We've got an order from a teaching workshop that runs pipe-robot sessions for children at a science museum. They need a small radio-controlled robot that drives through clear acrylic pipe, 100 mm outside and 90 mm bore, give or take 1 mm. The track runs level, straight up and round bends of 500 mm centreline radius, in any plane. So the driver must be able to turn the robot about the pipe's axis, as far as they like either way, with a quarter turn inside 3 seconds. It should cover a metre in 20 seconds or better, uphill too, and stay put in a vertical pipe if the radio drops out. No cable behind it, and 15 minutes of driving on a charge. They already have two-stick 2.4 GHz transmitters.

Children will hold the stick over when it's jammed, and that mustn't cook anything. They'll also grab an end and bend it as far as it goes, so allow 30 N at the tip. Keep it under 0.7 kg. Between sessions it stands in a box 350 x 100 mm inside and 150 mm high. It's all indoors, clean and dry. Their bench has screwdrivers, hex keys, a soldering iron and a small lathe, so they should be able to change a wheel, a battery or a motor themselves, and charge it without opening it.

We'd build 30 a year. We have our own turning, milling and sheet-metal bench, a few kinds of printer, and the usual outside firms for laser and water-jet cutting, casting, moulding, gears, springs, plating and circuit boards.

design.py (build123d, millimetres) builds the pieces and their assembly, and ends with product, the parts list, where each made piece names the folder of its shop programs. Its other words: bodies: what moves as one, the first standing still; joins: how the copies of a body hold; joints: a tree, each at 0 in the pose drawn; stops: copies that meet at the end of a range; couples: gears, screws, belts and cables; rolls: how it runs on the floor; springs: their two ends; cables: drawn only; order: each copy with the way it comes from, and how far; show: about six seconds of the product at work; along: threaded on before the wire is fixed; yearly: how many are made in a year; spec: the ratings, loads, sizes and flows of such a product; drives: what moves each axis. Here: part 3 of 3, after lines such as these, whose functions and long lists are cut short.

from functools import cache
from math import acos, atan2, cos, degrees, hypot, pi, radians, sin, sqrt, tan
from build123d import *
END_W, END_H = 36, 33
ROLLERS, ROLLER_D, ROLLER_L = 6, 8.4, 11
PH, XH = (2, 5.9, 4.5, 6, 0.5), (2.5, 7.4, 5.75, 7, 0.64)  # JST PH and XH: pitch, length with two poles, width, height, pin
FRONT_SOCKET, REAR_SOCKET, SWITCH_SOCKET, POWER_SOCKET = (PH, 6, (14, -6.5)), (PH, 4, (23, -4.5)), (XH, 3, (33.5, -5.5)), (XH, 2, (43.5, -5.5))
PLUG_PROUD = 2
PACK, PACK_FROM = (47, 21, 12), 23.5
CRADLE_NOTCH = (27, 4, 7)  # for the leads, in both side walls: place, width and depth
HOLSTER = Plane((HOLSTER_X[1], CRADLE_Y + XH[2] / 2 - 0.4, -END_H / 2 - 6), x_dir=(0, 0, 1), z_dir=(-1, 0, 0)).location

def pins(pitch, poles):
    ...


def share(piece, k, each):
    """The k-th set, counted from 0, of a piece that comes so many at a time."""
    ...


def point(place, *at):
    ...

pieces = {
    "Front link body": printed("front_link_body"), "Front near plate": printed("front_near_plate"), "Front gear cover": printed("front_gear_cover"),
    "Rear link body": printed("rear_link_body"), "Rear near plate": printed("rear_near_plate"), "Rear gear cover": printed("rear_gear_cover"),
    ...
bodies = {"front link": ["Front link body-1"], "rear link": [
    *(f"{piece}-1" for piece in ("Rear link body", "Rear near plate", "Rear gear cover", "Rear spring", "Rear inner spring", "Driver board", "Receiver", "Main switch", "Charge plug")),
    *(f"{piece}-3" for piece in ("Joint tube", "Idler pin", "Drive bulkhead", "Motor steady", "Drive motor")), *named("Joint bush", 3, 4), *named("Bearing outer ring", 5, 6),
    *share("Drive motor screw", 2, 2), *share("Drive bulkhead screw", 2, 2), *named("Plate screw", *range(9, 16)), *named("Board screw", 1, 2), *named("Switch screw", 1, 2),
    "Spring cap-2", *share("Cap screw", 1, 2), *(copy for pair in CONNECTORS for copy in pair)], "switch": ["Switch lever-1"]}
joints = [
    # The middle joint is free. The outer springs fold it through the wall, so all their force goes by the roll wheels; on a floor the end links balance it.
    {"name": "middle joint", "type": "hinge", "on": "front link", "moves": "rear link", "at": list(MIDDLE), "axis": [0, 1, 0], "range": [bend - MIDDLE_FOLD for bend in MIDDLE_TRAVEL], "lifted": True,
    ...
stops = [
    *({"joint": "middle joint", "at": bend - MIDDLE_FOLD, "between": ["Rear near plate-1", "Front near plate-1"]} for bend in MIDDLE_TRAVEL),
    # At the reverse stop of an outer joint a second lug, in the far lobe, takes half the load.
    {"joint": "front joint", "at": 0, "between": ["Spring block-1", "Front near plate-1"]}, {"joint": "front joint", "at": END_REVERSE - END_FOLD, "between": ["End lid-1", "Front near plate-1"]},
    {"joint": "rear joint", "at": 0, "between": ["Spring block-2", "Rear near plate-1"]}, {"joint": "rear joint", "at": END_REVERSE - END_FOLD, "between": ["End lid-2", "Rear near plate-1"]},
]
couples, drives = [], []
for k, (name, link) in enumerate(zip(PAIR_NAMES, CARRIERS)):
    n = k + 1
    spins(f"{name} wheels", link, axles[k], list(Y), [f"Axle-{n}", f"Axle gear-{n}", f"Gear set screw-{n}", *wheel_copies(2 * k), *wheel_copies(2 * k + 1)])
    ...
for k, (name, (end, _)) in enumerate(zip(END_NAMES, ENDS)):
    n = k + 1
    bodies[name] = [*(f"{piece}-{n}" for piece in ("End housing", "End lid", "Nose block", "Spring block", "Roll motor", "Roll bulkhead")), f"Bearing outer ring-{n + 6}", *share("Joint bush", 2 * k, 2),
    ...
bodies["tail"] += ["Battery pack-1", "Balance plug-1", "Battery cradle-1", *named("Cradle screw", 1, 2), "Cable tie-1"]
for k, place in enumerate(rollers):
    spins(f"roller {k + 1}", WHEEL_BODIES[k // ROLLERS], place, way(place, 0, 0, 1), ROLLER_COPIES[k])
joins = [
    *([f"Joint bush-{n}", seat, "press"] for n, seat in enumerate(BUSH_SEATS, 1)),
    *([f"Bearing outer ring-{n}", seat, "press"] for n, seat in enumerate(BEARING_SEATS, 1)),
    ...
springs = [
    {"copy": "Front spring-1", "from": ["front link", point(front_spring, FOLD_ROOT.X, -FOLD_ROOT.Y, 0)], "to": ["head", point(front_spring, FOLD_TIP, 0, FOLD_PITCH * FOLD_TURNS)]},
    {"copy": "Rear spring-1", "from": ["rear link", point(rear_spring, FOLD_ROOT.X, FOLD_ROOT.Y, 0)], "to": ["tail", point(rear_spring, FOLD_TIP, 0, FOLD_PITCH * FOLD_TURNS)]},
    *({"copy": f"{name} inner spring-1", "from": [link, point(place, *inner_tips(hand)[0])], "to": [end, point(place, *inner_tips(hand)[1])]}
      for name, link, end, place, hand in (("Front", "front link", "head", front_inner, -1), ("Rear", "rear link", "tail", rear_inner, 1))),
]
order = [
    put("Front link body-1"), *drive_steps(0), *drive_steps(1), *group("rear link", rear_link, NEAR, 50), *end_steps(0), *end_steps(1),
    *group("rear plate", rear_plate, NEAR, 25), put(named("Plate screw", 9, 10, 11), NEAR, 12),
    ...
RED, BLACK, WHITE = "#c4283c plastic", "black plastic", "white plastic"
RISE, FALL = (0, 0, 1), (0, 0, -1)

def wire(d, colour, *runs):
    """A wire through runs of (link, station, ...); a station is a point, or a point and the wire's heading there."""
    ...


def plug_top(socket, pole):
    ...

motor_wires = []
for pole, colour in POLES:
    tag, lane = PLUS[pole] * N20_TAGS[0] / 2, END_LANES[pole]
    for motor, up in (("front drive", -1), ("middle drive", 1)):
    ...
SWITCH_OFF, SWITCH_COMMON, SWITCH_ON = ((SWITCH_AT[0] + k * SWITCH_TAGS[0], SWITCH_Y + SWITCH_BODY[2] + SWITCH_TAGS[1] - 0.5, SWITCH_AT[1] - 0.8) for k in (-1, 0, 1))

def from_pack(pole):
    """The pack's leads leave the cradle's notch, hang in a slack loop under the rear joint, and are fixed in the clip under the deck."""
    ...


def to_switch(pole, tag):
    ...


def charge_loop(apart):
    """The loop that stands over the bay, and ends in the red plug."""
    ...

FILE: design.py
power_wires = [
    wire(1.3, RED, *from_pack(0)),
    wire(1.3, WHITE, *from_pack(1)),
    wire(1.3, RED, to_switch(0, SWITCH_COMMON)),
    wire(1.3, RED, to_switch(1, SWITCH_ON)),
    wire(1.3, RED, ("rear link", (SWITCH_OFF, (-1, 0, -0.3)), (40, -10, 22), ((32, -9.8, 20), (-1, 0.3, 0)), *charge_loop(-0.7))),
    wire(1.3, "#7a1c2a plastic", ("rear link", (plug_top(SWITCH_SOCKET, 2), RISE), ((29.5, -3.3, 20.8), (-1, 0, 0.25)), *charge_loop(0.7)[1:])),
]
balance_wires = []
for k, colour in enumerate((BLACK, WHITE, RED)):
    end = point(HOLSTER, pins(XH[0], 3)[k], 0, XH[3] + PLUG_PROUD)
    balance_wires.append(wire(0.8, colour, ("tail", ((CRADLE_NOTCH[0], PACK[1] / 2, -END_H / 2 - 5.5 + 1.2 * k), (0, 1, 0)), ((CRADLE_NOTCH[0] + 4, end[1], -END_H / 2 - 6 + 1.4 * k), (1, 0, 0)),
                                            (tuple(end), (1, 0, 0)))))

product = {
    "name": "W-shaped pipe robot with omni wheels",
    "yearly": 30,
    "pieces": pieces,
    "bodies": bodies,
    "joins": joins,
    "joints": joints,
    "stops": stops,
    "couples": couples,
    "drives": drives,
    "springs": springs,
    "rolls": {"along": [1, 0, 0], "wheels": [["front wheels", *share("Drive roller", 0, 2 * ROLLERS)], ["rear wheels", *share("Drive roller", 2, 2 * ROLLERS)]]},
    # Pack rail: 7.4 V from the 2S pack, 2.9 A at most, by 22 AWG leads and an XH plug to the board's 3 A fuse; the pack's own board guards those leads.
    # From the fuse it goes by the switch plug to the main switch, which cuts everything, and back to the bridges and their reverse diode.
    # Logic rail: 5 V, 50 mA from the board's regulator, for the controller, the lamp and the receiver, which is soldered in.
    # Each motor has a DRV8231A bridge of its own, which works from 4.5 V, and two 26 AWG wires: U1 front drive, U2 middle drive and U3 head roll
    # by the six-pole plug; U4 rear drive and U5 tail roll by the four-pole one. Resistors limit a drive motor to 0.56 A and a roll motor to 0.65 A.
    # The middle wheels bear on the opposite wall and the roll motors face opposite ways: the inputs of U2 and U5 are crossed, and no lead is.
    # The controller reads the three drive currents and stops after 2 s at a limit. It reads the pack, holds the motors to 6 V mean,
    # and under 7 V blinks the lamp and halves the speed. The bridges brake when the signal is lost.
    # Charging: with the switch off the pack lies on the red plug, behind the fuse; a balance charger, 8.4 V and 0.4 A, takes it and the balance plug.
    # The red plug has shrouded contacts and hangs on its leads; it is tucked into the bay with their loop before a run.
    "cables": motor_wires + power_wires + balance_wires,
    "order": order,
    "show": [
        {"move": {"roll": -120, "middle wheels": 312}, "seconds": 1.5, "steady": True},
        {"move": {"front joint": -35, "rear joint": -35, "middle joint": -21}, "seconds": 1},
        {"move": {"head roll wheel": 360, "tail roll wheel": -360}, "seconds": 1.2, "steady": True},
        {"move": {"front joint": 0, "rear joint": 0, "middle joint": 0}, "seconds": 0.8},
        {"move": {"roll": 0, "middle wheels": 0}, "seconds": 1.5, "steady": True},
    ],
    "spec": {"grams": 550, "volts": 7.4, "size": [300, 76, None]},
}
